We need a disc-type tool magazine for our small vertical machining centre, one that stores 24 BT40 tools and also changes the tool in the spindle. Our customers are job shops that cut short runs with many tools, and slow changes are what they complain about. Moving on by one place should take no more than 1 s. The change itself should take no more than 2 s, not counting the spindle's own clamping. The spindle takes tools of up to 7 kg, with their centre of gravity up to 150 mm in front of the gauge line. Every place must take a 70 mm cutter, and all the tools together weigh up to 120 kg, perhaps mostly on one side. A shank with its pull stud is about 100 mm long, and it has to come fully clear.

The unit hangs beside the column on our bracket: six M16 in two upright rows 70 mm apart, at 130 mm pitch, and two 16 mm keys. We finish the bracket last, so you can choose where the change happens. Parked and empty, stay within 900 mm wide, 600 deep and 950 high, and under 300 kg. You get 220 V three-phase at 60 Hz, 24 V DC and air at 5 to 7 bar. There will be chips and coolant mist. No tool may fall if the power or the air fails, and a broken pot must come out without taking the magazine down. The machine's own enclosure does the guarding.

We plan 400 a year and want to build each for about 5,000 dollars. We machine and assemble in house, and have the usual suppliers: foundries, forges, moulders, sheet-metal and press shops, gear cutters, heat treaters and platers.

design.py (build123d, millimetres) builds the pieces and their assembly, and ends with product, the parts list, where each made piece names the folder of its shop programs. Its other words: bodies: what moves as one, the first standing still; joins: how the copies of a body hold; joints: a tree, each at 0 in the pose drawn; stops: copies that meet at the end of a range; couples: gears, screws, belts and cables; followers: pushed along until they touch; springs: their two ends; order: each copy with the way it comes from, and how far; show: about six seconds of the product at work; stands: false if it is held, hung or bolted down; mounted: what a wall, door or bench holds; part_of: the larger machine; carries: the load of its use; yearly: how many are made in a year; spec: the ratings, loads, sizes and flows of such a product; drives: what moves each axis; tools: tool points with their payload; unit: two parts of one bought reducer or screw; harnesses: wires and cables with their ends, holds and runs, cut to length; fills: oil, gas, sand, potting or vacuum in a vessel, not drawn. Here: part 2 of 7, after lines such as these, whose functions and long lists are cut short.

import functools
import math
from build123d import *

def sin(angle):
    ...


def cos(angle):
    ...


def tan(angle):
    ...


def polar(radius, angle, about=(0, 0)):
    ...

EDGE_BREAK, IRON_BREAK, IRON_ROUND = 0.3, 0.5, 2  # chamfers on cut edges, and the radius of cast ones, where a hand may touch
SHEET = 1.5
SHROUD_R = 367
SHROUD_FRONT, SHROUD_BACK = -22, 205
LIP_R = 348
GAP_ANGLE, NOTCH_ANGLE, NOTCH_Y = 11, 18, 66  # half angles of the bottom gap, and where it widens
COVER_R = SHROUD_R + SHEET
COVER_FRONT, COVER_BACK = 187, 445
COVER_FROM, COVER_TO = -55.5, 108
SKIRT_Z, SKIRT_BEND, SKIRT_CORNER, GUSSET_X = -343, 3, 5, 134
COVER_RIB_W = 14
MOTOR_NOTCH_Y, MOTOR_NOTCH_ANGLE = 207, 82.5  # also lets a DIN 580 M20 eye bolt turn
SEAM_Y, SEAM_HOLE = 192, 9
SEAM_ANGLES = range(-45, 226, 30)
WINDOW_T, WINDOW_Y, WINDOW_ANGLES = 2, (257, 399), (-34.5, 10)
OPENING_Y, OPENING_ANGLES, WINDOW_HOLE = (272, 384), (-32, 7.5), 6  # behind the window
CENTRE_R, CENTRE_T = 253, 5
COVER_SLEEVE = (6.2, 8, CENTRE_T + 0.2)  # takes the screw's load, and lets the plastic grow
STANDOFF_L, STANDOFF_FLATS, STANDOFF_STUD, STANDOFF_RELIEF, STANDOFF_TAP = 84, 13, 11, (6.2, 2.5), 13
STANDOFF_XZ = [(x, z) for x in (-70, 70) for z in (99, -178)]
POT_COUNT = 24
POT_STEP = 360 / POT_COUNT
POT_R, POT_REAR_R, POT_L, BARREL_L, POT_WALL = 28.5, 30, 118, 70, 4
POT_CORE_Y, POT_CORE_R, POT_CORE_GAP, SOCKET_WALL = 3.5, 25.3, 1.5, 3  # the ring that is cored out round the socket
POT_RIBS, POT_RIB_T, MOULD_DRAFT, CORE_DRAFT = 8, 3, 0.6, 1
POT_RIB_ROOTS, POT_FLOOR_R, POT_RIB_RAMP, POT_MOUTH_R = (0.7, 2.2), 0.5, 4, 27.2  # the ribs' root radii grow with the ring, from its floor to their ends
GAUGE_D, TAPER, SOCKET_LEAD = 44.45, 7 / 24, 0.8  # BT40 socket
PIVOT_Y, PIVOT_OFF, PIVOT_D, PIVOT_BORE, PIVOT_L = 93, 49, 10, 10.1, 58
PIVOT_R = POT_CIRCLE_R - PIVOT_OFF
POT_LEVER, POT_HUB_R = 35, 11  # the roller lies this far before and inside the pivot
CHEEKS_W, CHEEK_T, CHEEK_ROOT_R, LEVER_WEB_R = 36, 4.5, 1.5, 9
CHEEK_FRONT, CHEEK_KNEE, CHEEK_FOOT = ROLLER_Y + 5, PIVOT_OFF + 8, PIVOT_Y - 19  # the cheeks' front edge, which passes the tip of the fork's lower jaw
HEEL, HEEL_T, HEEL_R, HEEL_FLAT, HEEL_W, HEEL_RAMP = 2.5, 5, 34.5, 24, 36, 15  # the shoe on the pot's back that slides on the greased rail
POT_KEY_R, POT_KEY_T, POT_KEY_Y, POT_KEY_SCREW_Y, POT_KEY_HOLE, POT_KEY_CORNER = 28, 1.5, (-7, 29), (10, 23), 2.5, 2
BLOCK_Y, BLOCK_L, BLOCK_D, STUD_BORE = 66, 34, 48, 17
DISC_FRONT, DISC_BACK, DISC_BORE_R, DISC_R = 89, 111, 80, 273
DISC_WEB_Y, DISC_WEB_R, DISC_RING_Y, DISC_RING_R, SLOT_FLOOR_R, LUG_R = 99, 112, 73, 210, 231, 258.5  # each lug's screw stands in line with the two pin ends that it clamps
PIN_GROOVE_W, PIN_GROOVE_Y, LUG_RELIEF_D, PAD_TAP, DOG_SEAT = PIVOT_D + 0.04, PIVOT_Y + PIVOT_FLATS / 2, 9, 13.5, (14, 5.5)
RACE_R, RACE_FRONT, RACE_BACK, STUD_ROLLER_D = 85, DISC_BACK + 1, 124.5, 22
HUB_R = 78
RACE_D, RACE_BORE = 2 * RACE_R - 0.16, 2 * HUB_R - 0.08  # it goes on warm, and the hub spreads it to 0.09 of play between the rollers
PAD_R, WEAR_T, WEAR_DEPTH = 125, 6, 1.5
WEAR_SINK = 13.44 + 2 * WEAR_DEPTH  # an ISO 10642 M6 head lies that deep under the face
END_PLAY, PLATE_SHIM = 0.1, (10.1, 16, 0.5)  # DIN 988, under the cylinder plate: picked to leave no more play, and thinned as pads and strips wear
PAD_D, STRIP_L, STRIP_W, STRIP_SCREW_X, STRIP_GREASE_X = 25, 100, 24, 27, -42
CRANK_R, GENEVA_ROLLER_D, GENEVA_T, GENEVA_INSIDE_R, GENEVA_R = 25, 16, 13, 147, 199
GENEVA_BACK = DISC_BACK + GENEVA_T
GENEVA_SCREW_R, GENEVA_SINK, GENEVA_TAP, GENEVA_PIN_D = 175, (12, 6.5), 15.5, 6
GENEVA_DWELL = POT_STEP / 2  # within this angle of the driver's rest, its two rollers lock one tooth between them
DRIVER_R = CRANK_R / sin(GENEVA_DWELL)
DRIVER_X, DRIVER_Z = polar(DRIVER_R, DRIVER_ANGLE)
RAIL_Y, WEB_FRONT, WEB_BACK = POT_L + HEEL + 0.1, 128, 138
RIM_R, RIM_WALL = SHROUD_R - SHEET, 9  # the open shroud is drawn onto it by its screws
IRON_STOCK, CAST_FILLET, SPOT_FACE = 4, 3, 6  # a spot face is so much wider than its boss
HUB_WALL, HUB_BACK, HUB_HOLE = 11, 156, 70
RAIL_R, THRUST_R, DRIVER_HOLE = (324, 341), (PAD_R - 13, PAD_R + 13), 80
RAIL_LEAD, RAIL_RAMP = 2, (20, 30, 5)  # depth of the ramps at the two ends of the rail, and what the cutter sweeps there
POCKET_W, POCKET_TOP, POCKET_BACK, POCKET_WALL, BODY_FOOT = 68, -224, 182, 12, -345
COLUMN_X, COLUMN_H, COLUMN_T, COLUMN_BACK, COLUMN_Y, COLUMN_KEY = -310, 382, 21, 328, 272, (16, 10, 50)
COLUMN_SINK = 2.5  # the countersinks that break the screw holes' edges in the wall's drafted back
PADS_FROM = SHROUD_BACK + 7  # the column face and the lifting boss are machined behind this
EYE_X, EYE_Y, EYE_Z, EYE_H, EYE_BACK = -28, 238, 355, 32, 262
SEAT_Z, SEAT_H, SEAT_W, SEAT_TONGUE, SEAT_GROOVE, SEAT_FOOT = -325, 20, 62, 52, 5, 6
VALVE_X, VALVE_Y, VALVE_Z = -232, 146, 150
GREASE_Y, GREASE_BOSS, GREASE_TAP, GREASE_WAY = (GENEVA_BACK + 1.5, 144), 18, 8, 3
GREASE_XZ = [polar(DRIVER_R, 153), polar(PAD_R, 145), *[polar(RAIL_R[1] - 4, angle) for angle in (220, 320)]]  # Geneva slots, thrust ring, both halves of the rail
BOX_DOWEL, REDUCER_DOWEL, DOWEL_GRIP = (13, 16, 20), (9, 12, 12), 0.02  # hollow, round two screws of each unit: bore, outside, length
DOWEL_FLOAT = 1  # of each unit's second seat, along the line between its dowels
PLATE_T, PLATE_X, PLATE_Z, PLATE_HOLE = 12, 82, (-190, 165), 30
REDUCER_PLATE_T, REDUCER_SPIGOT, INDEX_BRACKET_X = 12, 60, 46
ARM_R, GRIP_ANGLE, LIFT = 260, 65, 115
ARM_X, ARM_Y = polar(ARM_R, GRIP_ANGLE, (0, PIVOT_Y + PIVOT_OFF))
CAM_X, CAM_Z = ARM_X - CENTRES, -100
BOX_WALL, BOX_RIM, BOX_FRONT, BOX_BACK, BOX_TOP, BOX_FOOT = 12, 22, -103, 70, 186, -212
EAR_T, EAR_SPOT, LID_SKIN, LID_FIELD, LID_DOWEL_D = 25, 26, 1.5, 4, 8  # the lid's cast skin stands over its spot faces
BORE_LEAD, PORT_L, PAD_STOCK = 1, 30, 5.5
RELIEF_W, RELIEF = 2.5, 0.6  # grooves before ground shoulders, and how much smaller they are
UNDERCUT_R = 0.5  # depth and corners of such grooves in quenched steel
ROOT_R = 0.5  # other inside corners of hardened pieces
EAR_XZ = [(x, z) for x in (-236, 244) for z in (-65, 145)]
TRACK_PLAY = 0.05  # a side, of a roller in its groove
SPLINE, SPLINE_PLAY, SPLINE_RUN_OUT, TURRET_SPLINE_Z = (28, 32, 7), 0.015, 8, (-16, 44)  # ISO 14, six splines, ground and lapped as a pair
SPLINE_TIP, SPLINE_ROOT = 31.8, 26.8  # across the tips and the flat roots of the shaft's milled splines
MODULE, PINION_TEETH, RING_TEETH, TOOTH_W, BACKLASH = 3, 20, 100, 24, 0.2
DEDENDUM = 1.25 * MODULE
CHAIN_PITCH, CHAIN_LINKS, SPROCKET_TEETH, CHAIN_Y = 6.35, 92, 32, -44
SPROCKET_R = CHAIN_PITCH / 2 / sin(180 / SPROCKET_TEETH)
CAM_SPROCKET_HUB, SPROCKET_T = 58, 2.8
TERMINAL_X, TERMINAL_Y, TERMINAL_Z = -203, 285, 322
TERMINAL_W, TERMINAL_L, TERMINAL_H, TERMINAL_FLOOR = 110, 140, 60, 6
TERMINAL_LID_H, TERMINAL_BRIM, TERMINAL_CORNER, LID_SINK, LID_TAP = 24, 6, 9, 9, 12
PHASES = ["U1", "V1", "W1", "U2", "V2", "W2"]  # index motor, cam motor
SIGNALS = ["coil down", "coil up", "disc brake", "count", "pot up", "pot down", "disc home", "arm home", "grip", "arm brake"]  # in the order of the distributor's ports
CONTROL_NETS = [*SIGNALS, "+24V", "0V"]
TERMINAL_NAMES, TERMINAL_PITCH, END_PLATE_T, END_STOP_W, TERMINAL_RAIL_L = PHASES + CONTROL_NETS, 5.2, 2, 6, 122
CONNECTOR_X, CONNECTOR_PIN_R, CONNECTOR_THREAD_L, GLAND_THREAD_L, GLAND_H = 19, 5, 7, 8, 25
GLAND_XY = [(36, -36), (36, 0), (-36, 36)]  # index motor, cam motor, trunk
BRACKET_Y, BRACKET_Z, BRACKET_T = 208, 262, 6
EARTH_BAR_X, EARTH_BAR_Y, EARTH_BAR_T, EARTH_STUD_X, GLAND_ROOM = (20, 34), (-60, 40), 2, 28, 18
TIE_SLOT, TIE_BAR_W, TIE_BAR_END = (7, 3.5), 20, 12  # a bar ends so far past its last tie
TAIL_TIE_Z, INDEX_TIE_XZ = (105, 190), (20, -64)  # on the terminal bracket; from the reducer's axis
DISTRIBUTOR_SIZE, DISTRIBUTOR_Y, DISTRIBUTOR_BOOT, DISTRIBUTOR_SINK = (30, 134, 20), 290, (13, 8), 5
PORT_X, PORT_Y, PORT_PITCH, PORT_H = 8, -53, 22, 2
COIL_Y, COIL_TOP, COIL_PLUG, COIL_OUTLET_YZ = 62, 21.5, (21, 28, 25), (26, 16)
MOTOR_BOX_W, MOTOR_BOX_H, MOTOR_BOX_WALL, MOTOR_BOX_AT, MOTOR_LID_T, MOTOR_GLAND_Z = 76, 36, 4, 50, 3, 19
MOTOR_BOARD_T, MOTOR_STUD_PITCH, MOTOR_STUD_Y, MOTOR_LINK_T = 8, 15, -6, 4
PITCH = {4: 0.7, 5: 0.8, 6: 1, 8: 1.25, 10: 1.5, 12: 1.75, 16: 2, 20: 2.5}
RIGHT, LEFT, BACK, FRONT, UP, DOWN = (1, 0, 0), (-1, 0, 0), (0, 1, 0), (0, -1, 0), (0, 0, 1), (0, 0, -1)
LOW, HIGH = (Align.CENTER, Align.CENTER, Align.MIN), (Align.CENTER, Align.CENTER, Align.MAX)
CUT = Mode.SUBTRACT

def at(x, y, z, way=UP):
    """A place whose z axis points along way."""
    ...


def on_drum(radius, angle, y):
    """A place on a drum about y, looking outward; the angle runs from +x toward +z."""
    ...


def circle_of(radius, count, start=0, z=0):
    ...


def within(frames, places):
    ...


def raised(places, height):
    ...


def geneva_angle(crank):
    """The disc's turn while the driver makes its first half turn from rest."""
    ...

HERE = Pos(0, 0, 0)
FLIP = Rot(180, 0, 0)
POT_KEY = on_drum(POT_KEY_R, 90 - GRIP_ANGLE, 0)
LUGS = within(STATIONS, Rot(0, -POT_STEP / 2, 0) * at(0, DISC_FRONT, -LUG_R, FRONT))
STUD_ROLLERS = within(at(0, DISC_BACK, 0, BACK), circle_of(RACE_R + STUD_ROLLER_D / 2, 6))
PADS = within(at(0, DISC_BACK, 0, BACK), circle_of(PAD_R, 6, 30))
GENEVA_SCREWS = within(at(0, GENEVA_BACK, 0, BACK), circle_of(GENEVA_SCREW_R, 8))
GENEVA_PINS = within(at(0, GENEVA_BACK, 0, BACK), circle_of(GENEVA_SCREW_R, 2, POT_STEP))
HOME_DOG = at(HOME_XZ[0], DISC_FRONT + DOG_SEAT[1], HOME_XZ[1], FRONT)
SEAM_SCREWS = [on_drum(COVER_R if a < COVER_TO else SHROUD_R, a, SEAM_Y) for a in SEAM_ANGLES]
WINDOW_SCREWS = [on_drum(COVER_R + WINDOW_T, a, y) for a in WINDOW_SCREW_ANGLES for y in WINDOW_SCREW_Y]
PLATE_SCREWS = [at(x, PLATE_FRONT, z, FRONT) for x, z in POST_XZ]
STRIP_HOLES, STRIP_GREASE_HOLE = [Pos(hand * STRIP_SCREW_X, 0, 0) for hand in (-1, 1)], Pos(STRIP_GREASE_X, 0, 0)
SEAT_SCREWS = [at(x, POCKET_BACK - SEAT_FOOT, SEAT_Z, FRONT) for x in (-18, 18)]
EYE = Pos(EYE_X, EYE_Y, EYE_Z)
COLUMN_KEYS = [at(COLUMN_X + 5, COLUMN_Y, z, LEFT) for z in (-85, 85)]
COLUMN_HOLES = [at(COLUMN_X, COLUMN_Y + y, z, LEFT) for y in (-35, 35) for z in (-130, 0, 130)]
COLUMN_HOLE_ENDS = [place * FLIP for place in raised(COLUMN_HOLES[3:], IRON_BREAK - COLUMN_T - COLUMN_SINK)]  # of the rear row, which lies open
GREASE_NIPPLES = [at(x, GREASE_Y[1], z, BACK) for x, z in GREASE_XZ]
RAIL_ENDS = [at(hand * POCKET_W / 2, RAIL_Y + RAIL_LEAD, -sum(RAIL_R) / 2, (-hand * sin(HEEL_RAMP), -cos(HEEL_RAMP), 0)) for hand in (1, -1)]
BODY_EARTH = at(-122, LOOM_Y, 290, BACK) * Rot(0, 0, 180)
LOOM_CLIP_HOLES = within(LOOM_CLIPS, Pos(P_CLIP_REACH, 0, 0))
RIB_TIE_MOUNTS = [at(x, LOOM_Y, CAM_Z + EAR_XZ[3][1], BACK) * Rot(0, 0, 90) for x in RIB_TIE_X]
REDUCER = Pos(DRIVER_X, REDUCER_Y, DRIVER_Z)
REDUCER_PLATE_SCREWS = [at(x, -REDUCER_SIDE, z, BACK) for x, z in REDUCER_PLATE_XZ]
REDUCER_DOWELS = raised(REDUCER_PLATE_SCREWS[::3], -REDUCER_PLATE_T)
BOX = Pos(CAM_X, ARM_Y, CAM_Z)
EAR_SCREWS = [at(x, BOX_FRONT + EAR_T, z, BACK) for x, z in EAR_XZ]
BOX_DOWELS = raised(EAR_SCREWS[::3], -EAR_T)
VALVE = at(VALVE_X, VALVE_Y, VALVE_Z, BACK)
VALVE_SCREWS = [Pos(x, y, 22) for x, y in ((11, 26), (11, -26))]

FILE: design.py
VALVE_EXHAUSTS = [at(-17.5, y, 11, LEFT) for y in (-19.5, 19.5)]
COIL_PLUGS = [Pos(0, y, COIL_TOP) for y in (-COIL_Y, COIL_Y)]  # pot down, pot up
COIL_OUTLET = at(0, *COIL_OUTLET_YZ, BACK)
TERMINAL_BOX = Pos(TERMINAL_X, TERMINAL_Y, TERMINAL_Z)
TERMINAL_CORNERS = [Pos(x, y, TERMINAL_H) for x in (-45, 45) for y in (-60, 60)]
TERMINAL_LID_HOLES = raised(TERMINAL_CORNERS, TERMINAL_LID_H - TERMINAL_H)
RAIL_SCREWS = [Pos(0, y, TERMINAL_FLOOR + 1) for y in (-55, 55)]
ROW_START = END_STOP_W - TERMINAL_RAIL_L / 2  # the row stands at the front, and leaves room for the wires behind the connectors
TERMINALS = [Pos(0, ROW_START + TERMINAL_PITCH * (k + 0.5) + END_PLATE_T * (name in CONTROL_NETS), TERMINAL_FLOOR) for k, name in enumerate(TERMINAL_NAMES)]
END_PLATES = within([TERMINALS[len(PHASES) - 1], TERMINALS[-1]], Pos(0, (TERMINAL_PITCH + END_PLATE_T) / 2, 0))  # the first parts 220 V from 24 V
GLANDS = [at(x, y, 0, DOWN) for x, y in GLAND_XY]
CONNECTORS = [at(x, TERMINAL_L / 2, 36, BACK) for x in (-CONNECTOR_X, CONNECTOR_X)]  # power, signals
END_STOPS = [Pos(0, ROW_START - END_STOP_W / 2, TERMINAL_FLOOR), END_PLATES[1] * Pos(0, (END_PLATE_T + END_STOP_W) / 2, 0)]
EARTH_STUDS = [Pos(EARTH_STUD_X, y, TERMINAL_FLOOR) * Rot(0, 0, turn) for y, turn in ((-18, 15), (18, 15), (34, 90), (-54, 0))]  # index motor, cam motor, supply, body
BOND_STUD = EARTH_STUDS[-1] * Rot(0, 0, -45) * at(0, 0, -TERMINAL_FLOOR, DOWN)  # where the last comes out under the box
LUG_T, LUG_MOUTH, BOND_LUG_MOUTH = 0.75, at(11, 0, 1.7, RIGHT), at(14, 0, 2.8, RIGHT)
MOTOR_GLAND = at(0, MOTOR_BOX_W / 2, MOTOR_GLAND_Z, BACK)
MOTOR_LINKS = [Pos(k * MOTOR_STUD_PITCH, MOTOR_STUD_Y, MOTOR_BOARD_T) for k in (-1, 0, 1)]  # U, V, W
MOTOR_EARTH = Pos(-22, 20, MOTOR_GLAND_Z + 2) * Rot(0, 0, -90)
MOTOR_BOX_CORNERS = [Pos(x, y, MOTOR_BOX_H) for x in (-32, 32) for y in (-32, 32)]
DISTRIBUTOR = Pos(TERMINAL_X, DISTRIBUTOR_Y, TERMINAL_Z - BRACKET_T) * Rot(0, 180, 0)  # under the bracket, with its sockets turned away from chips and coolant
DISTRIBUTOR_PORTS = [Pos(x, PORT_Y + PORT_PITCH * k, DISTRIBUTOR_SIZE[2] + PORT_H) for k in range(len(SIGNALS) // 2) for x in (PORT_X, -PORT_X)]
DISTRIBUTOR_HOLES = [Pos(0, PORT_Y + PORT_PITCH * k, 0) for k in (0.5, 3.5)]
TRUNK_OUTLET = at(0, DISTRIBUTOR_SIZE[1] / 2 + DISTRIBUTOR_BOOT[1], DISTRIBUTOR_SIZE[2] / 2, BACK)
TERMINAL_BRACKET = Plane((TERMINAL_X, BRACKET_Y, TERMINAL_Z), BACK, LEFT)
BRACKET_SCREWS = [at(TERMINAL_X + x, BRACKET_Y + BRACKET_T, BRACKET_Z, BACK) for x in (-28, 28)]
TAIL_TIES = [at(TERMINAL_X, BRACKET_Y + BRACKET_T, z, BACK) for z in TAIL_TIE_Z]

BODY_BOSSES = {  # machined faces, diameter, thread and its depth
    "cylinder plate": (raised(PLATE_SCREWS, -PLATE_T - PLATE_SHIM[2]), 24, 10, 26),
    "cam box": (raised(within(BOX, EAR_SCREWS), -EAR_T), 34, 12, 33),
    "reducer plate": (raised(within(REDUCER, REDUCER_PLATE_SCREWS), -REDUCER_PLATE_T), 22, 8, 21),
    "terminal bracket": (raised(BRACKET_SCREWS, -BRACKET_T), 20, 8, 18),
    "loom clips": (LOOM_CLIP_HOLES, 16, 5, 10),
    "tie mounts and earth": ([*RIB_TIE_MOUNTS, BODY_EARTH], 18, 4, 10),
}
BODY_DOWELS = [(within(BOX, BOX_DOWELS), BOX_DOWEL), (within(REDUCER, REDUCER_DOWELS), REDUCER_DOWEL)]
VALVE_HOLES = raised(within(VALVE, VALVE_SCREWS), -22)


# ---- Features that many pieces share
def rounded(outline):
    """A polygon; a corner with a third number is rounded to that radius."""
    with BuildSketch(mode=Mode.PRIVATE) as section:
        Polygon(*[corner[:2] for corner in outline], align=None)
        for u, v, radius in (corner for corner in outline if len(corner) == 3):
            fillet(section.vertices().sort_by_distance((u, v, 0))[0], radius)
    return section.sketch


def turned(outline, axis=Axis.Z, mode=Mode.ADD):
    """Revolves an outline of (radius, height)."""
    revolve((Plane.XZ if axis == Axis.Z else Plane.XY) * rounded(outline), axis, mode=mode)


def undercut(d, shoulder, hand, axis=Axis.Z):
    """The round-cornered groove of a journal that lies above (1) or below (-1) its shoulder."""
    floor, end = d / 2 - UNDERCUT_R, shoulder + hand * RELIEF_W
    turned([(d / 2 + 1, shoulder), (floor, shoulder, UNDERCUT_R), (floor, end, UNDERCUT_R), (d / 2 + 1, end)], axis, CUT)


def roots(part, axis, height):
    """The hollow edges that lie at a height along an axis."""
    level = part.edges().filter_by(lambda edge: all(abs((edge @ share).dot(axis.direction) - height) < 0.001 for share in (0, 0.3, 1)))
    return [edge for edge in inside_corners(part) if edge in level]


def hub_keyway(width, top):
    """The outline of a DIN 6885 keyway toward +x, with rounded roots."""
    return [(0, -width / 2), (top, -width / 2, ROOT_R), (top, width / 2, ROOT_R), (0, width / 2)]


def stepped(start, *steps, bore=0, lead=0.5, mode=Mode.ADD):
    """Turns a shaft along z from start, by steps of (diameter, end), with chamfered ends."""
    outline, z = [], start
    for d, end in steps:
        outline += [(d / 2, z), (d / 2, end)]
        z = end
    first, last = outline[0][0], outline[-1][0]
    if lead:
        outline = [(first - lead, start), (first, start + lead), *outline[1:-1], (last, z - lead), (last - lead, z)]
    turned([(bore / 2, start), *outline, (bore / 2, z)], mode=mode)


def block(xs, ys, zs, mode=Mode.ADD):
    with Locations((sum(xs) / 2, sum(ys) / 2, sum(zs) / 2)):
        Box(*(abs(b - a) for a, b in (xs, ys, zs)), mode=mode)


def facing(y):
    """A sketch plane seen from the front, with coordinates x and z."""
    return Plane.XZ.offset(-y)


def prism(plane, outline, length, mode=Mode.ADD, corner=0):
    extrude(plane * rounded([(*point, corner) for point in outline] if corner else outline), length, dir=plane.z_dir, mode=mode)


def slab(plane, us, vs, length, corner, mode=Mode.ADD, draft=0):
    """A rounded rectangle, raised from a plane; with draft it narrows toward its end."""
    sections = []
    for height in (0, length):
        less = abs(height) * tan(draft)
        with BuildSketch(plane.offset(height)) as section:
            with Locations((sum(us) / 2, sum(vs) / 2)):
                RectangleRounded(abs(us[1] - us[0]) - 2 * less, abs(vs[1] - vs[0]) - 2 * less, corner - less)
        sections.append(section.sketch)
    if draft:
        loft(sections, ruled=True, mode=mode)
    else:
        extrude(sections[0], length, dir=plane.z_dir, mode=mode)


def drafted(plane, outline, length, angle=1, end_r=0, mode=Mode.ADD):
    """An outline that narrows from a plane on; its far edges may be rounded."""
    base = plane if length > 0 else -plane
    with BuildPart(mode=Mode.PRIVATE) as tapered:
        prism(plane, outline, length)
        draft(tapered.faces().filter_by(base, reverse=True), base, angle)
        if end_r:
            fillet(tapered.edges().group_by(Axis(base.origin, base.z_dir))[-1], end_r)
    add(tapered.part, mode=mode)


def band(radii, ys, angles, mode=Mode.ADD):
    """Part of a ring about y."""
    with BuildSketch(facing(ys[1])) as section:
        with BuildLine():
            for radius in radii:
                CenterArc((0, 0), radius, angles[0], angles[1] - angles[0])
            for angle in angles:
                Line(polar(radii[0], angle), polar(radii[1], angle))
        make_face()
    extrude(section.sketch, ys[1] - ys[0], dir=FRONT, mode=mode)


def boss(places, d, depth, draft=0):
    """A round boss whose face lies at each place."""
    with Locations(*within(HERE, places)):
        if draft:
            Cone(d / 2 + depth * tan(draft), d / 2, depth, align=HIGH)
        else:
            Cylinder(d / 2, depth, align=HIGH)


def bore(places, d, depth):
    with Locations(*within(HERE, places)):
        Cylinder(d / 2, depth, align=HIGH, mode=CUT)


def lead_in(places, d, size=0.5):
    with Locations(*within(HERE, places)):
        Cone(d / 2, d / 2 + size, size, align=HIGH, mode=CUT)


def mouths(start, end):
    """Both ends of a bore along z."""
    return [at(0, 0, start, DOWN), Pos(0, 0, end)]


def sharp_edges(part, angle, hollow, among=None):
    """The hollow or the proud edges of a piece, at which its surface turns by more than an angle."""
    normals, chosen = {}, set(among or part.edges())
    for face in part.faces():
        for edge in (edge for edge in face.edges() if edge in chosen):
            normals.setdefault(edge, []).append(face.normal_at(edge @ 0.5))
    return ShapeList(edge for edge, (first, *second) in normals.items() if second and first.dot(second[0]) < cos(angle) and part.is_inside(edge @ 0.5 + (first - second[0]) * 0.1) == hollow)


def inside_corners(part):
    return sharp_edges(part, 20, hollow=True)


def outside_corners(part, among=None):
    return sharp_edges(part, 50, hollow=False, among=among)


def tap(places, size, depth):
    """A blind thread, with its core hole two pitches deeper."""
    core, deep = size - PITCH[size], depth + 2 * PITCH[size]
    bore(places, size, depth)
    bore(places, core, deep)
    with Locations(*raised(places, -deep)):
        Cone(0, core / 2, 0.18 * core, align=HIGH, mode=CUT)


def dowel_seat(dowel, tight=0):
    """Diameter and depth of the counterbore for half of a hollow dowel."""
    return dowel[1] - tight, dowel[2] / 2 + 0.5


def dowel_slot(places):
    """The second of two dowels' places, with its x toward the first."""
    first, second = [Plane(place) for place in places]
    return Plane(second.origin, first.origin - second.origin, second.z_dir).location


def locating_seats(places, dowel):
    """A hole and a slot, so that a unit goes on whatever the dowels' distance."""
    d, depth = dowel_seat(dowel)
    bore(places[0] * FLIP, d, depth)
    slot(dowel_slot(places) * FLIP, d + DOWEL_FLOAT, d, depth)


def hexagon(flats, zs, mode=Mode.ADD):
    with BuildSketch(Plane.XY.offset(zs[0])) as section:
        RegularPolygon(flats / 2, 6, major_radius=False)
    extrude(section.sketch, zs[1] - zs[0], mode=mode)


def slot(places, length, width, depth, mode=CUT):
    """A round-ended slot along each place's x, sunk below it."""
    with BuildSketch(*[Plane(p) for p in within(HERE, places)]) as section:
        SlotOverall(length, width)
    extrude(section.sketch, -depth, mode=mode)


def angle_sheet(plane, legs, thickness, width):
    """Sheet bent square at the plane's origin, with legs along its x and y, and an inside radius of one thickness."""
    with BuildSketch(plane) as section:
        Polygon((0, 0), (legs[0], 0), (legs[0], thickness), (thickness, thickness), (thickness, legs[1]), (0, legs[1]), align=None)
        fillet(section.vertices().sort_by_distance((thickness, thickness, 0))[0], thickness)
        fillet(section.vertices().sort_by_distance((0, 0, 0))[0], 2 * thickness)
    extrude(section.sketch, width / 2, both=True)


def tie_notches(places, thickness):
    """Waists in a bar that runs along each place's y, from which a cable tie can't slip."""
    with BuildSketch(*[Plane(place) for place in places]) as notches:
        with GridLocations(TIE_BAR_W, 0, 2, 1):
            RectangleRounded(2 * TIE_SLOT[1], TIE_SLOT[0], 1.5)
    extrude(notches.sketch, -thickness, mode=CUT)


def ring_groove(d, z):
    """Groove for an O-ring of 2.5 cord in a spigot."""
    turned([(d / 2 - 2, z - 1.7), (d / 2, z - 1.7), (d / 2, z + 1.7), (d / 2 - 2, z + 1.7)], mode=CUT)


def countersink(places):
    bore(places, 6.6, WEAR_T)
    lead_in(places, 6.6, (WEAR_SINK - 6.6) / 2)


def shaft_splines(zs):
    with BuildSketch(Plane.XY.offset(zs[0])) as section:
        with PolarLocations(0, 3):
            Rectangle(2 * SPLINE[1], SPLINE[2] - SPLINE_PLAY)
        Circle(SPLINE_TIP / 2, mode=Mode.INTERSECT)
        RegularPolygon(SPLINE_ROOT / 2, 6, major_radius=False)
    extrude(section.sketch, zs[1] - zs[0])


def hub_splines(zs, width, mode):
    """The rounded roots lie clear of the shaft's tips."""
    with BuildSketch(Plane.XY.offset(zs[0])) as section:
        with PolarLocations(0, 3):
            Rectangle(2 * SPLINE[1], width)
        Circle(SPLINE[1] / 2 + ROOT_R, mode=Mode.INTERSECT)
        fillet(section.vertices().filter_by(lambda corner: math.hypot(corner.X, corner.Y) > SPLINE[1] / 2), ROOT_R)
        Circle(SPLINE[0] / 2)
    extrude(section.sketch, zs[1] - zs[0], mode=mode)


def bevel_point(teeth, mate, height, share=1):
    """(radius, distance from the apex along the axis) of a point so high over the pitch cone, at a share of the cone's length."""
    cone = math.degrees(math.atan2(teeth, mate))
    return share * (MODULE * teeth / 2 + height * cos(cone)), share * (MODULE * mate / 2 - height * sin(cone))


def bevel_flank(teeth, mate):
    """Three points (from the gap's middle, over the pitch cone) of a flank at the heel: involute on the back cone, 20 degrees."""
    pitch_r = MODULE * teeth / 2 * math.hypot(teeth, mate) / mate
    flank = []
    for height in (max(-DEDENDUM, pitch_r * (cos(20) - 1)), 0.3 * MODULE, 1.15 * MODULE):
        pressure = math.acos(min(pitch_r * cos(20) / (pitch_r + height), 1))
        half = (math.pi * MODULE + BACKLASH) / 4 / pitch_r + math.tan(pressure) - pressure - math.tan(math.radians(20)) + math.radians(20)
        flank.append(((pitch_r + height) * math.sin(half), (pitch_r + height) * math.cos(half) - pitch_r))
    return flank


def ring_gap():
    """The ring's flanks are as straight as a rack's: their upper end and lean, and the radius of the round root between them."""
    low, _, high = bevel_flank(RING_TEETH, PINION_TEETH)
    lean = math.degrees(math.atan2(high[0] - low[0], high[1] - low[1]))
    return high, lean, low[0] / tan(45 - lean / 2)


def bevel_gaps(apex, teeth, mate, start):
    """Cuts straight bevel teeth with round roots."""
    if teeth < mate:
        flank = bevel_flank(teeth, mate)
    else:
        high, lean, root_r = ring_gap()
        flank = [polar(root_r, -lean, (0, root_r - DEDENDUM)), high]
    sections = []
    for share in (0.78, 1.03):
        def point(side, height):
            radius, along = bevel_point(teeth, mate, height, share)
            return radius, share * side, along
        right, left = [[point(hand * side, height) for side, height in flank] for hand in (1, -1)]
        with BuildLine() as gap:
            for points in (right, left):
                (ThreePointArc if teeth < mate else Line)(*points)
            ThreePointArc(right[0], point(0, -DEDENDUM), left[0])
            Line(right[-1], left[-1])
        sections.append(gap.wire())
    with Locations(*within(apex, circle_of(0, teeth, start))):
        add(Solid.make_loft(sections, ruled=True), mode=CUT)


def sprocket_teeth():
    """Teeth for 25H chain, about z = 0."""
    half = [(0, SPROCKET_T / 2), (SPROCKET_R - 0.5, SPROCKET_T / 2), (SPROCKET_R + 1.6, 0.9)]
    turned([*half, *[(r, -z) for r, z in half[::-1]]])
    with BuildSketch() as gaps:
        with PolarLocations(SPROCKET_R, SPROCKET_TEETH):
            Circle(1.7)
            Polygon(polar(1.7, -120), polar(3.2, -30, polar(1.7, -120)), polar(3.2, 30, polar(1.7, 120)), polar(1.7, 120), align=None)
    extrude(gaps.sketch, SPROCKET_T / 2, both=True, mode=CUT)


# ---- Covers
def break_edges(part, seam=()):
    """Chamfers the cut edges on both faces of a cover, but for a seam that is welded."""
    chamfer([edge for edge in outside_corners(part) if edge.length > 1.1 * SHEET and edge not in seam], EDGE_BREAK)


def make_shroud():
    with BuildPart() as shroud:
        band((RIM_R, SHROUD_R), (SHROUD_FRONT, SHROUD_BACK), (GAP_ANGLE - 90, 270 - GAP_ANGLE))
        band((LIP_R, COVER_R), (NOTCH_Y, SHROUD_BACK), (-90 - NOTCH_ANGLE, NOTCH_ANGLE - 90), CUT)
        break_edges(shroud.part)
        split(bisect_by=facing(SHROUD_FRONT + SHEET), keep=Keep.BOTTOM)  # square, where the lip is welded on
        bore(raised(SEAM_SCREWS, 1), SEAM_HOLE, 6)
    return shroud.part


def make_shroud_lip():
    with BuildPart() as lip:
        band((LIP_R, SHROUD_R), (SHROUD_FRONT, SHROUD_FRONT + SHEET), (GAP_ANGLE - 90, 270 - GAP_ANGLE))
        half = SHROUD_R * sin(GAP_ANGLE)
        block((-half, half), (SHROUD_FRONT, 0), (-SHROUD_R, 0), CUT)
        seam = lip.edges().filter_by(GeomType.CIRCLE).group_by(Axis.Y)[-1].group_by(SortBy.RADIUS)[-1]
        break_edges(lip.part, seam)
    return lip.part

def make_rear_cover():
    bend = polar(COVER_R + SKIRT_BEND, COVER_FROM)
    with BuildPart() as cover:
        with BuildSketch(facing(COVER_BACK)):
            with BuildLine():
                for radius, small in ((COVER_R, SKIRT_BEND), (SHROUD_R, SKIRT_BEND + SHEET)):
                    CenterArc((0, 0), radius, COVER_FROM, COVER_TO - COVER_FROM)
                    CenterArc(bend, small, 180 + COVER_FROM, -COVER_FROM)
                    Line((bend[0] - small, bend[1]), (bend[0] - small, SKIRT_Z))
                Line((bend[0] - SKIRT_BEND, SKIRT_Z), (bend[0] - SKIRT_BEND - SHEET, SKIRT_Z))
                Line(polar(SHROUD_R, COVER_TO), polar(COVER_R, COVER_TO))
            make_face()
        extrude(amount=COVER_BACK - COVER_FRONT, dir=FRONT)
        fillet(cover.edges().filter_by(Axis.X).group_by(Axis.Z)[0].sort_by(Axis.Y)[-1], SKIRT_CORNER)
        band((LIP_R, COVER_R + 1), (MOTOR_NOTCH_Y, COVER_BACK), (MOTOR_NOTCH_ANGLE, COVER_TO + 1), CUT)
        break_edges(cover.part)
        band((LIP_R, COVER_R + 1), OPENING_Y, OPENING_ANGLES, CUT)
        bore(WINDOW_SCREWS, WINDOW_HOLE, 6)
        slot(within(SEAM_SCREWS, Pos(0, -5, 1) * Rot(0, 0, 90)), SEAM_HOLE + 10, SEAM_HOLE, 4)  # open to the front edge
    return cover.part


def make_cover_rib():
    # Stiffens the rear edge
    with BuildPart() as rib:
        band((SHROUD_R - COVER_RIB_W, SHROUD_R), (COVER_BACK - SHEET, COVER_BACK), (COVER_FROM + 2, MOTOR_NOTCH_ANGLE))
        seam = rib.edges().filter_by(GeomType.CIRCLE).group_by(Axis.Y)[0].group_by(SortBy.RADIUS)[-1]
        break_edges(rib.part, seam)
    return rib.part


def make_skirt_gusset():
    x, z = polar(COVER_R + SKIRT_BEND, COVER_FROM)
    with BuildPart() as gusset:
        block((GUSSET_X, x - SKIRT_BEND - SHEET), (COVER_FRONT, COVER_FRONT + SHEET), (SKIRT_Z, z))
        bore(at(0, COVER_FRONT, 0, FRONT), 2 * SHROUD_R + 0.4, SHEET)
    return gusset.part


def make_window():
    with BuildPart() as window:
        band((COVER_R, COVER_R + WINDOW_T), WINDOW_Y, WINDOW_ANGLES)
        bore(raised(WINDOW_SCREWS, 1), WINDOW_HOLE, 5)
    return window.part


def make_centre_cover():
    with BuildPart() as cover:
        Cylinder(CENTRE_R, CENTRE_T, align=LOW)
        bore([Pos(x, y, CENTRE_T) for x, y in STANDOFF_XZ], COVER_SLEEVE[1] + 0.6, CENTRE_T)
    return cover.part


def make_standoff():
    neck, relief = STANDOFF_RELIEF
    with BuildPart() as standoff:
        stepped(0, (STANDOFF_FLATS + 2.2, STANDOFF_L), lead=1.2)
        hexagon(STANDOFF_FLATS, (0, STANDOFF_L), Mode.INTERSECT)
        stepped(-STANDOFF_STUD, (8, -relief), (neck, 2), lead=0.9)
        tap(Pos(0, 0, STANDOFF_L), 6, STANDOFF_TAP)
    return standoff.part


# ---- Body and disc
def dish(y, less, mode):
    """The body's round outline with its flat foot, raised with draft to the rim's edge."""
    with BuildSketch(Plane((0, y, 0), LEFT, BACK)) as outline:
        Circle(RIM_R + IRON_STOCK - less[0])
        split(bisect_by=Plane((0, BODY_FOOT + less[1], 0), z_dir=BACK))
        fillet(outline.vertices().group_by(Axis.Y)[0], 30)
    extrude(outline.sketch, SHROUD_BACK - y, taper=-1.5 if mode == CUT else 1, mode=mode)


def body_casting():
    """As it leaves the sand, parted at the web's front face."""
    (left_x, low_z), (right_x, high_z) = [(CAM_X + x, CAM_Z + z) for x, z in (EAR_XZ[0], EAR_XZ[3])]
    hub_front, hub_r = RACE_FRONT - IRON_STOCK, HUB_R - HUB_WALL
    ribs = [  # x and z at the root, top, corner radius
        ((COLUMN_X - IRON_STOCK - 2.5, COLUMN_X + COLUMN_T + 3), (-COLUMN_H / 2, COLUMN_H / 2), COLUMN_BACK, 6),
        *[((COLUMN_X - 1, left_x + 18.5), (z - 18, z + 18), ARM_Y + BOX_FRONT + IRON_STOCK, 16) for z in (low_z, high_z)],
        ((right_x - 7, right_x + 7), (low_z, high_z), ARM_Y + BOX_FRONT - 8, 4),
        ((left_x, right_x), (low_z - 7, low_z + 7), 243, 4),
        ((right_x - 5, right_x + 5), (-293, low_z), 193, 2),
        ((right_x, 323), (low_z - 5, low_z + 5), 193, 2),
        ((right_x, 361), (high_z - 5, high_z + 5), 168, 2),
        ((left_x, -56), (high_z - 5, high_z + 5), HUB_BACK - 5, 2),
        ((56, right_x), (high_z - 5, high_z + 5), HUB_BACK - 5, 2),
        ((-5, 5), (POCKET_TOP, -hub_r - 3), HUB_BACK - 5, 2),
        ((EYE_X - 22, EYE_X + 22), (EYE_Z - EYE_H - 2, EYE_Z + IRON_STOCK + 3), EYE_BACK + IRON_STOCK, 4),
        ((VALVE_X - 20, VALVE_X + 20), (VALVE_Z - 35, VALVE_Z + 35), VALVE_Y + IRON_STOCK, 5),
        ((-POCKET_W / 2 - 10, POCKET_W / 2 + 10), (BODY_FOOT + 2, POCKET_TOP + 11), POCKET_BACK + POCKET_WALL, 6)]
    with BuildPart() as casting:
        dish(WEB_FRONT, (0, 0), Mode.ADD)
        dish(WEB_BACK, (IRON_STOCK + RIM_WALL + 2, RIM_WALL + 2), CUT)
        fillet(casting.edges().group_by(Axis.Y)[-1], IRON_ROUND)
        for (inner, outer), face in ((THRUST_R, DISC_BACK + WEAR_T), (RAIL_R, RAIL_Y)):
            turned([(inner - 0.5, WEB_FRONT), (inner, face - IRON_STOCK), (outer, face - IRON_STOCK), (outer + 0.5, WEB_FRONT)], Axis.Y)
        turned([(0, hub_front), (HUB_R + IRON_STOCK, hub_front), (HUB_R + IRON_STOCK + 0.5, WEB_FRONT), (HUB_R, WEB_BACK), (HUB_R - 0.5, HUB_BACK), (0, HUB_BACK)], Axis.Y)
        for xs, zs, top, corner in ribs:
            slab(facing(WEB_BACK), xs, zs, WEB_BACK - top, corner, draft=1)
        for top in (COLUMN_BACK, ARM_Y + BOX_FRONT + IRON_STOCK, POCKET_BACK + POCKET_WALL):
            fillet(outside_corners(casting.part, casting.edges().filter_by_position(Axis.Y, top - 0.01, top + 0.01)), IRON_ROUND)
        for places, d, _, _ in BODY_BOSSES.values():
            y = places[0].position.Y
            boss(raised([place for place in places if place.position.X > left_x + 1], IRON_STOCK), d, IRON_STOCK + max(y - WEB_BACK, hub_front - y), 1)
        boss(raised(GREASE_NIPPLES, IRON_STOCK), GREASE_BOSS, GREASE_Y[1] + IRON_STOCK - WEB_BACK, 3)
        boss(at(GREASE_XZ[0][0], GREASE_Y[0] - IRON_STOCK, GREASE_XZ[0][1], FRONT), 14, WEB_FRONT + IRON_STOCK - GREASE_Y[0], 3)
        turned([(0, hub_front), (HUB_HOLE / 2, hub_front), (HUB_HOLE / 2 + 0.5, hub_front + HUB_WALL, 3), (hub_r, hub_front + HUB_WALL), (hub_r + 1.5, HUB_BACK, 3), (HUB_R, HUB_BACK),
                (0, HUB_BACK + 1)], Axis.Y, CUT)
        with Locations(at(DRIVER_X, WEB_BACK, DRIVER_Z, BACK)):
            Cone(DRIVER_HOLE / 2, DRIVER_HOLE / 2 + 0.5, WEB_BACK - WEB_FRONT, align=HIGH, mode=CUT)
        # Pocket for the lowered pot
        slab(facing(RAIL_Y - IRON_STOCK), (-POCKET_W / 2, POCKET_W / 2), (-400, POCKET_TOP), RAIL_Y - IRON_STOCK - POCKET_BACK - 2, 9, CUT, 1.5)
        slab(facing(POCKET_BACK + 2), (-POCKET_W / 2 - 4, POCKET_W / 2 + 4), (SEAT_Z - SEAT_H / 2 - 3, SEAT_Z + SEAT_H / 2 + 3), SEAT_GROOVE + 2, 2, draft=3)
        fillet(inside_corners(casting.part), CAST_FILLET)
    return casting.part


# What the lathe takes from the casting, as (radius, y)
BODY_TURNED = [
    [(RIM_R - 2, WEB_FRONT - 1), (RIM_R, WEB_FRONT + 4), (RIM_R, SHROUD_BACK - IRON_BREAK), (RIM_R - 1, SHROUD_BACK - IRON_BREAK + 1), (RIM_R - 1, COLUMN_BACK + 1),
     (RIM_R + 25, COLUMN_BACK + 1), (RIM_R + 25, WEB_FRONT - 1)],
    [(HUB_R - 1.5, DISC_BACK - 8), (HUB_R, RACE_FRONT), (HUB_R, RACE_BACK), (HUB_R + 12, RACE_BACK), (HUB_R + 12, DISC_BACK - 8)],
    *[[(inner - 5, y - 10), (inner - 5, y), (outer + 5, y), (outer + 5, y - 10)] for (inner, outer), y in ((THRUST_R, DISC_BACK + WEAR_T), (RAIL_R, RAIL_Y), ((DRIVER_R - 7, DRIVER_R + 7), GREASE_Y[0]))],
]
# What the mill takes from it, as x, y and z
BODY_MILLED = {
    "column face": ((COLUMN_X - 50, COLUMN_X), (PADS_FROM, COLUMN_BACK + 10), (-COLUMN_H / 2 - 10, COLUMN_H / 2 + 10)),
    "eye seat": ((EYE_X - 35, EYE_X + 35), (PADS_FROM, EYE_BACK + 15), (EYE_Z, EYE_Z + 20)),
    "lifting boss": ((EYE_X - 35, EYE_X + 35), (EYE_BACK, EYE_BACK + 15), (EYE_Z - EYE_H - 10, EYE_Z + 20)),
    "valve pad": ((VALVE_X - 25, VALVE_X + 25), (VALVE_Y, VALVE_Y + 15), (VALVE_Z - 40, VALVE_Z + 40)),
    "seat groove": ((-SEAT_TONGUE / 2, SEAT_TONGUE / 2), (POCKET_BACK - 15, POCKET_BACK), (BODY_FOOT - 10, SEAT_Z + 30)),
}
BODY_TAPS = [*[(places, size, depth) for places, _, size, depth in BODY_BOSSES.values()], (VALVE_HOLES, 4, 10), (COLUMN_KEYS, 5, 13), (GREASE_NIPPLES, 6, GREASE_TAP)]
SEAM_HOLES = [on_drum(RIM_R, angle, SEAM_Y) for angle in SEAM_ANGLES]


def make_body():
    with BuildPart() as body:
        add(body_casting())
        for outline in BODY_TURNED:
            turned(outline, Axis.Y, CUT)
        for room in BODY_MILLED.values():
            block(*room, CUT)
        behind_rim = body.edges().filter_by_position(Axis.Y, PADS_FROM - 0.01, COLUMN_BACK + 0.01)
        column_edges, eye_edges = behind_rim.filter_by_position(Axis.X, -RIM_R, COLUMN_X + 0.01), behind_rim.filter_by_position(Axis.Z, EYE_Z - EYE_H, RIM_R)
        foot_edges = body.edges().filter_by_position(Axis.Z, BODY_FOOT - 1, BODY_FOOT + 2).filter_by(lambda edge: edge.length > POCKET_W / 2)
        chamfer(outside_corners(body.part, column_edges + eye_edges + foot_edges), IRON_BREAK)
        for places, d, _, _ in [*BODY_BOSSES.values(), (GREASE_NIPPLES, GREASE_BOSS, 6, 0)]:
            bore(raised(places, 10), d + SPOT_FACE, 10)
        for places, size, depth in BODY_TAPS:
            tap(places, size, depth)
        bore(raised(SEAT_SCREWS, -SEAT_FOOT), 6, POCKET_WALL)
        for places, dowel in BODY_DOWELS:
            bore(places, *dowel_seat(dowel, DOWEL_GRIP))
        bore(GREASE_NIPPLES, GREASE_WAY, GREASE_Y[1] - DISC_BACK)
        with Locations(*RAIL_ENDS):
            Box(*RAIL_RAMP, align=LOW, mode=CUT)
        bore(EYE, 20, EYE_H + 2)
        lead_in(EYE, 20, IRON_BREAK)
        bore(SEAM_HOLES, 8, RIM_WALL + 3)
        bore(COLUMN_HOLES, 16, COLUMN_T + 3)
        lead_in(COLUMN_HOLES, 16, IRON_BREAK)
        lead_in(COLUMN_HOLE_ENDS, 16, COLUMN_SINK)
        slot(raised(COLUMN_KEYS, 5), COLUMN_KEY[2], COLUMN_KEY[0], 5)
    return body.part


def make_roller_race():
    """The hardened track of the disc's six rollers, shrunk onto the body's hub."""
    with BuildPart() as race:
        stepped(RACE_FRONT, (RACE_D, RACE_BACK), bore=RACE_BORE, lead=1)
        lead_in(mouths(RACE_FRONT, RACE_BACK), RACE_BORE, BORE_LEAD)
    return race.part


def geneva_flank():
    """Points (radial, across) of a slot's flared mouth: the room that the leaving roller needs."""
    def centre(crank):
        x, y = DRIVER_R + CRANK_R * sin(crank), CRANK_R * cos(crank)
        return Vector(x, y).rotate(Axis.Z, -POT_STEP / 2 - geneva_angle(crank))
    points = []
    for crank in (-GENEVA_DWELL, 0, GENEVA_DWELL, 15, 22, 29, 36):
        way = (centre(crank + 0.1) - centre(crank - 0.1)).normalized()
        point = centre(crank) + Vector(way.Y, -way.X) * (GENEVA_ROLLER_D / 2 + TRACK_PLAY)
        points.append((point.X, -point.Y))
    return points


def disc_section():
    """(radius, y), from the bore over the front to the edge, and back over the rear."""
    cone_r = PIVOT_R - PIVOT_Y - POT_HUB_R / cos(45) - 0.1  # the levers' backs rest on this cone
    return [(DISC_BORE_R, DISC_WEB_Y + 0.5), (DISC_BORE_R + 0.5, DISC_WEB_Y), (DISC_WEB_R - 1, DISC_WEB_Y), (DISC_WEB_R, DISC_WEB_Y - 1), (DISC_WEB_R + 1, DISC_FRONT),
            (DISC_RING_R - 2, DISC_FRONT), (DISC_RING_R - 1, DISC_FRONT - 1), (DISC_RING_R, DISC_RING_Y), (cone_r + DISC_RING_Y, DISC_RING_Y), (cone_r + DISC_FRONT, DISC_FRONT),
            (DISC_R - 0.5, DISC_FRONT), (DISC_R, DISC_FRONT + 0.5), (DISC_R, DISC_BACK - 7), (DISC_R - 7, DISC_BACK), (DISC_BORE_R + 0.5, DISC_BACK), (DISC_BORE_R, DISC_BACK - 0.5)]


def make_disc():
    with BuildPart() as disc:
        turned(disc_section(), Axis.Y)
        # Gaps for the pots' levers, and the groove for their pins
        with BuildSketch(facing(DISC_BACK)):
            with PolarLocations(SLOT_FLOOR_R + 25, POT_COUNT):
                RectangleRounded(50, CHEEKS_W + 0.6, 6.5)
        extrude(amount=DISC_BACK - DISC_RING_Y, mode=CUT)
        with BuildSketch(facing(PIN_GROOVE_Y)):
            RegularPolygon(PIVOT_R + PIN_GROOVE_W / 2, POT_COUNT, major_radius=False, rotation=POT_STEP / 2)
            RegularPolygon(PIVOT_R - PIN_GROOVE_W / 2, POT_COUNT, major_radius=False, rotation=POT_STEP / 2, mode=CUT)
        extrude(amount=PIVOT_D, mode=CUT)
        bore(LUGS, 8, DISC_BACK - DISC_FRONT)
        bore(LUGS, LUG_RELIEF_D, PIN_GROOVE_Y - DISC_FRONT)
        bore(STUD_ROLLERS, 10, DISC_BACK - DISC_WEB_Y)
        tap(PADS, 6, PAD_TAP)
        bore(raised(HOME_DOG, DOG_SEAT[1]), *DOG_SEAT)
        bore(HOME_DOG, 8, DISC_BACK - DISC_FRONT)
        tap(raised(GENEVA_SCREWS, -GENEVA_T), 6, GENEVA_TAP)
        bore(raised(GENEVA_PINS, -GENEVA_T), GENEVA_PIN_D, DISC_BACK - DISC_FRONT)
    return disc.part


def geneva_blank():
    with BuildPart() as blank:
        turned([(GENEVA_INSIDE_R, DISC_BACK), (GENEVA_R, DISC_BACK), (GENEVA_R, GENEVA_BACK), (GENEVA_INSIDE_R, GENEVA_BACK)], Axis.Y)
        chamfer(blank.edges().filter_by(GeomType.CIRCLE), 0.5)
    return blank.part


def make_geneva_wheel():
    mouth = geneva_flank()
    half, floor = mouth[0][1], DRIVER_R - CRANK_R - 1
    with BuildPart() as wheel:
        add(geneva_blank())
        with BuildSketch(mode=Mode.PRIVATE) as geneva_slot:
            with BuildLine():
                for hand in (1, -1):
                    Line((floor, hand * half), (mouth[0][0], hand * half))
                    for arc in (mouth[:3], mouth[2:5], mouth[4:]):
                        ThreePointArc(*[(x, hand * y) for x, y in arc])
                ThreePointArc((floor, half), (floor - half, 0), (floor, -half))
                Line(mouth[-1], (mouth[-1][0], -mouth[-1][1]))
            make_face()
        with BuildSketch(facing(GENEVA_BACK)):
            with PolarLocations(0, POT_COUNT, POT_STEP / 2):
                add(geneva_slot.sketch)
        extrude(amount=GENEVA_T, dir=FRONT, mode=CUT)
        bore(GENEVA_SCREWS, *GENEVA_SINK)
        fillet(roots(wheel.part, Axis.Y, GENEVA_BACK - GENEVA_SINK[1]), ROOT_R)
        bore(GENEVA_SCREWS, 6.6, GENEVA_T)
        bore(GENEVA_PINS, GENEVA_PIN_D, GENEVA_T)
    return wheel.part


def make_wear_pad():
    with BuildPart() as pad:
        stepped(0, (PAD_D, WEAR_T))
        countersink(Pos(0, 0, WEAR_T))
    return pad.part


def make_wear_strip():
    with BuildPart() as strip:
        slab(Plane.XY, (-STRIP_L / 2, STRIP_L / 2), (-STRIP_W / 2, STRIP_W / 2), WEAR_T, 4)
        countersink(raised(STRIP_HOLES, WEAR_T))
        bore(raised(STRIP_GREASE_HOLE, WEAR_T), GREASE_WAY, WEAR_T)
    return strip.part


def make_pot_seat():
    """Its tongue lies in a groove of the body, and takes the arm's side load."""
    centre, shoulder = PIVOT_Y + PIVOT_OFF, POCKET_BACK - SEAT_GROOVE - 5
    side = [(SEAT_W / 2, centre + 8, 1), (SEAT_W / 2, shoulder - 4, 3), (SEAT_TONGUE / 2 - 0.1, shoulder, 6.5), (SEAT_TONGUE / 2 - 0.1, POCKET_BACK, 1)]
    with BuildPart() as seat:
        prism(Plane.XY.offset(SEAT_Z - SEAT_H / 2), [*side, *[(-x, y, r) for x, y, r in side[::-1]]], SEAT_H)
        bore(Pos(0, centre, SEAT_Z + SEAT_H / 2), 2 * POT_R + 0.1, SEAT_H)
        bore(raised(SEAT_SCREWS, 30), 12.5, 30)
        bore(SEAT_SCREWS, 6.6, SEAT_FOOT)
    return seat.part


# ---- Pots
def socket_r(y):
    return (GAUGE_D - TAPER * y) / 2


def pot_pocket(y, corner):
    """The section of the ring between two ribs."""
    inner = POT_CORE_R - POT_CORE_GAP
    inner += (socket_r(BLOCK_Y) + SOCKET_WALL - inner) * (y - POT_CORE_Y) / (BLOCK_Y - POT_CORE_Y)
    with BuildSketch(facing(y)) as section:
        Circle(POT_CORE_R + (y - POT_CORE_Y) * tan(CORE_DRAFT))
        Circle(inner, mode=CUT)
        Polygon((0, 0), polar(POT_L, 0), polar(POT_L, 360 / POT_RIBS), align=None, mode=Mode.INTERSECT)
        for angle in (0, 360 / POT_RIBS):
            Rectangle(POT_L, POT_RIB_T - 2 * (y - POT_KEY_Y[1]) * tan(MOULD_DRAFT), angle, mode=CUT)
        fillet(section.vertices(), corner)
    return section.sketch


def pot_rear_room():
    """The room for the gripping block, and the ring round the socket. Ribs tie the socket to the barrel, and centre the block."""
    block_end, seat_r = BLOCK_Y + BLOCK_L, POT_KEY_R - POT_KEY_T
    rib_end, rear = block_end + POT_RIB_RAMP, POT_L + HEEL
    sections = [pot_pocket(y, corner) for y, corner in zip((POT_CORE_Y, rib_end), POT_RIB_ROOTS)]
    with BuildPart(mode=Mode.PRIVATE) as pocket:
        loft(sections, ruled=True)
        fillet(pocket.edges().group_by(Axis.Y)[0], POT_FLOOR_R)
    with BuildPart() as room:
        turned([(0, BLOCK_Y), (BLOCK_D / 2, BLOCK_Y), (BLOCK_D / 2 + BLOCK_L * tan(MOULD_DRAFT), block_end), (POT_MOUTH_R, rib_end),
                (POT_MOUTH_R + (rear - rib_end) * tan(MOULD_DRAFT), rear), (0, rear)], Axis.Y)
        with Locations(*[Rot(0, GRIP_ANGLE - 90 - 360 * k / POT_RIBS, 0) for k in range(POT_RIBS)]):
            add(pocket.part)
        # Backing for the key's seat, and a web for its screws
        under_key = Plane(POT_KEY * Rot(90, 0, 0))
        for half, radius, end in ((10, seat_r - 2.3, POT_KEY_Y[1] + 3), (9, 20, POT_KEY_SCREW_Y[0] + 4), (2.9, 15, POT_KEY_SCREW_Y[1] + 3)):
            slab(under_key, (-half, half), (radius - POT_KEY_R, 0), -end, 0.5, CUT, MOULD_DRAFT)
    return room.part


def pot_lever_gap():
    """The room between the lever's cheeks, round the web that carries the pivot."""
    foot, top = POT_REAR_R - 8, PIVOT_OFF + POT_LEVER + POT_HUB_R + 1
    half, lean = CHEEKS_W / 2 - CHEEK_T, tan(MOULD_DRAFT)
    with BuildPart() as gap:
        prism(facing(PIVOT_Y + POT_HUB_R + 3), [(hand * (half + (z - foot) * lean), z) for hand, z in ((1, foot), (1, top), (-1, top), (-1, foot))], POT_LEVER + 2 * POT_HUB_R + 6)
        with BuildSketch(Plane.YZ):
            with BuildLine():
                hub = CenterArc((PIVOT_Y, PIVOT_OFF), LEVER_WEB_R, 1, 178)
                Polyline(hub @ 0, hub @ 0 - (hub % 0) * PIVOT_OFF, hub @ 1 + (hub % 1) * PIVOT_OFF, hub @ 1)
            make_face()
        extrude(amount=CHEEKS_W, both=True, mode=CUT)
        block((-CHEEKS_W, CHEEKS_W), (0, CHEEK_FOOT - 2 * CHEEK_ROOT_R), (0, POT_REAR_R + 2 * CHEEK_ROOT_R), CUT)
        add(pot_barrel(), mode=CUT)
        fillet([edge for edge in outside_corners(gap.part) if CHEEK_FOOT < edge.center().Y < PIVOT_Y + POT_HUB_R + 2 and edge.center().Z < top - 1], CHEEK_ROOT_R)
    return gap.part


def pot_barrel():
    with BuildPart() as barrel:
        turned([(0, 0), (POT_R, 0, 1.2), (POT_R, BARREL_L - 5), (POT_REAR_R, BARREL_L), (POT_REAR_R, POT_L + HEEL), (0, POT_L + HEEL)], Axis.Y)
    return barrel.part


def pot_pad(ys, zs, width):
    """A pad across the barrel, which narrows from the mould's parting to both sides."""
    with BuildPart(mode=Mode.PRIVATE) as pad:
        drafted(Plane.YZ, [(ys[0], zs[0]), (ys[1], zs[0]), (ys[1], zs[1]), (ys[0], zs[1])], width / 2, MOULD_DRAFT)
        mirror(about=Plane.YZ)
    return pad.part
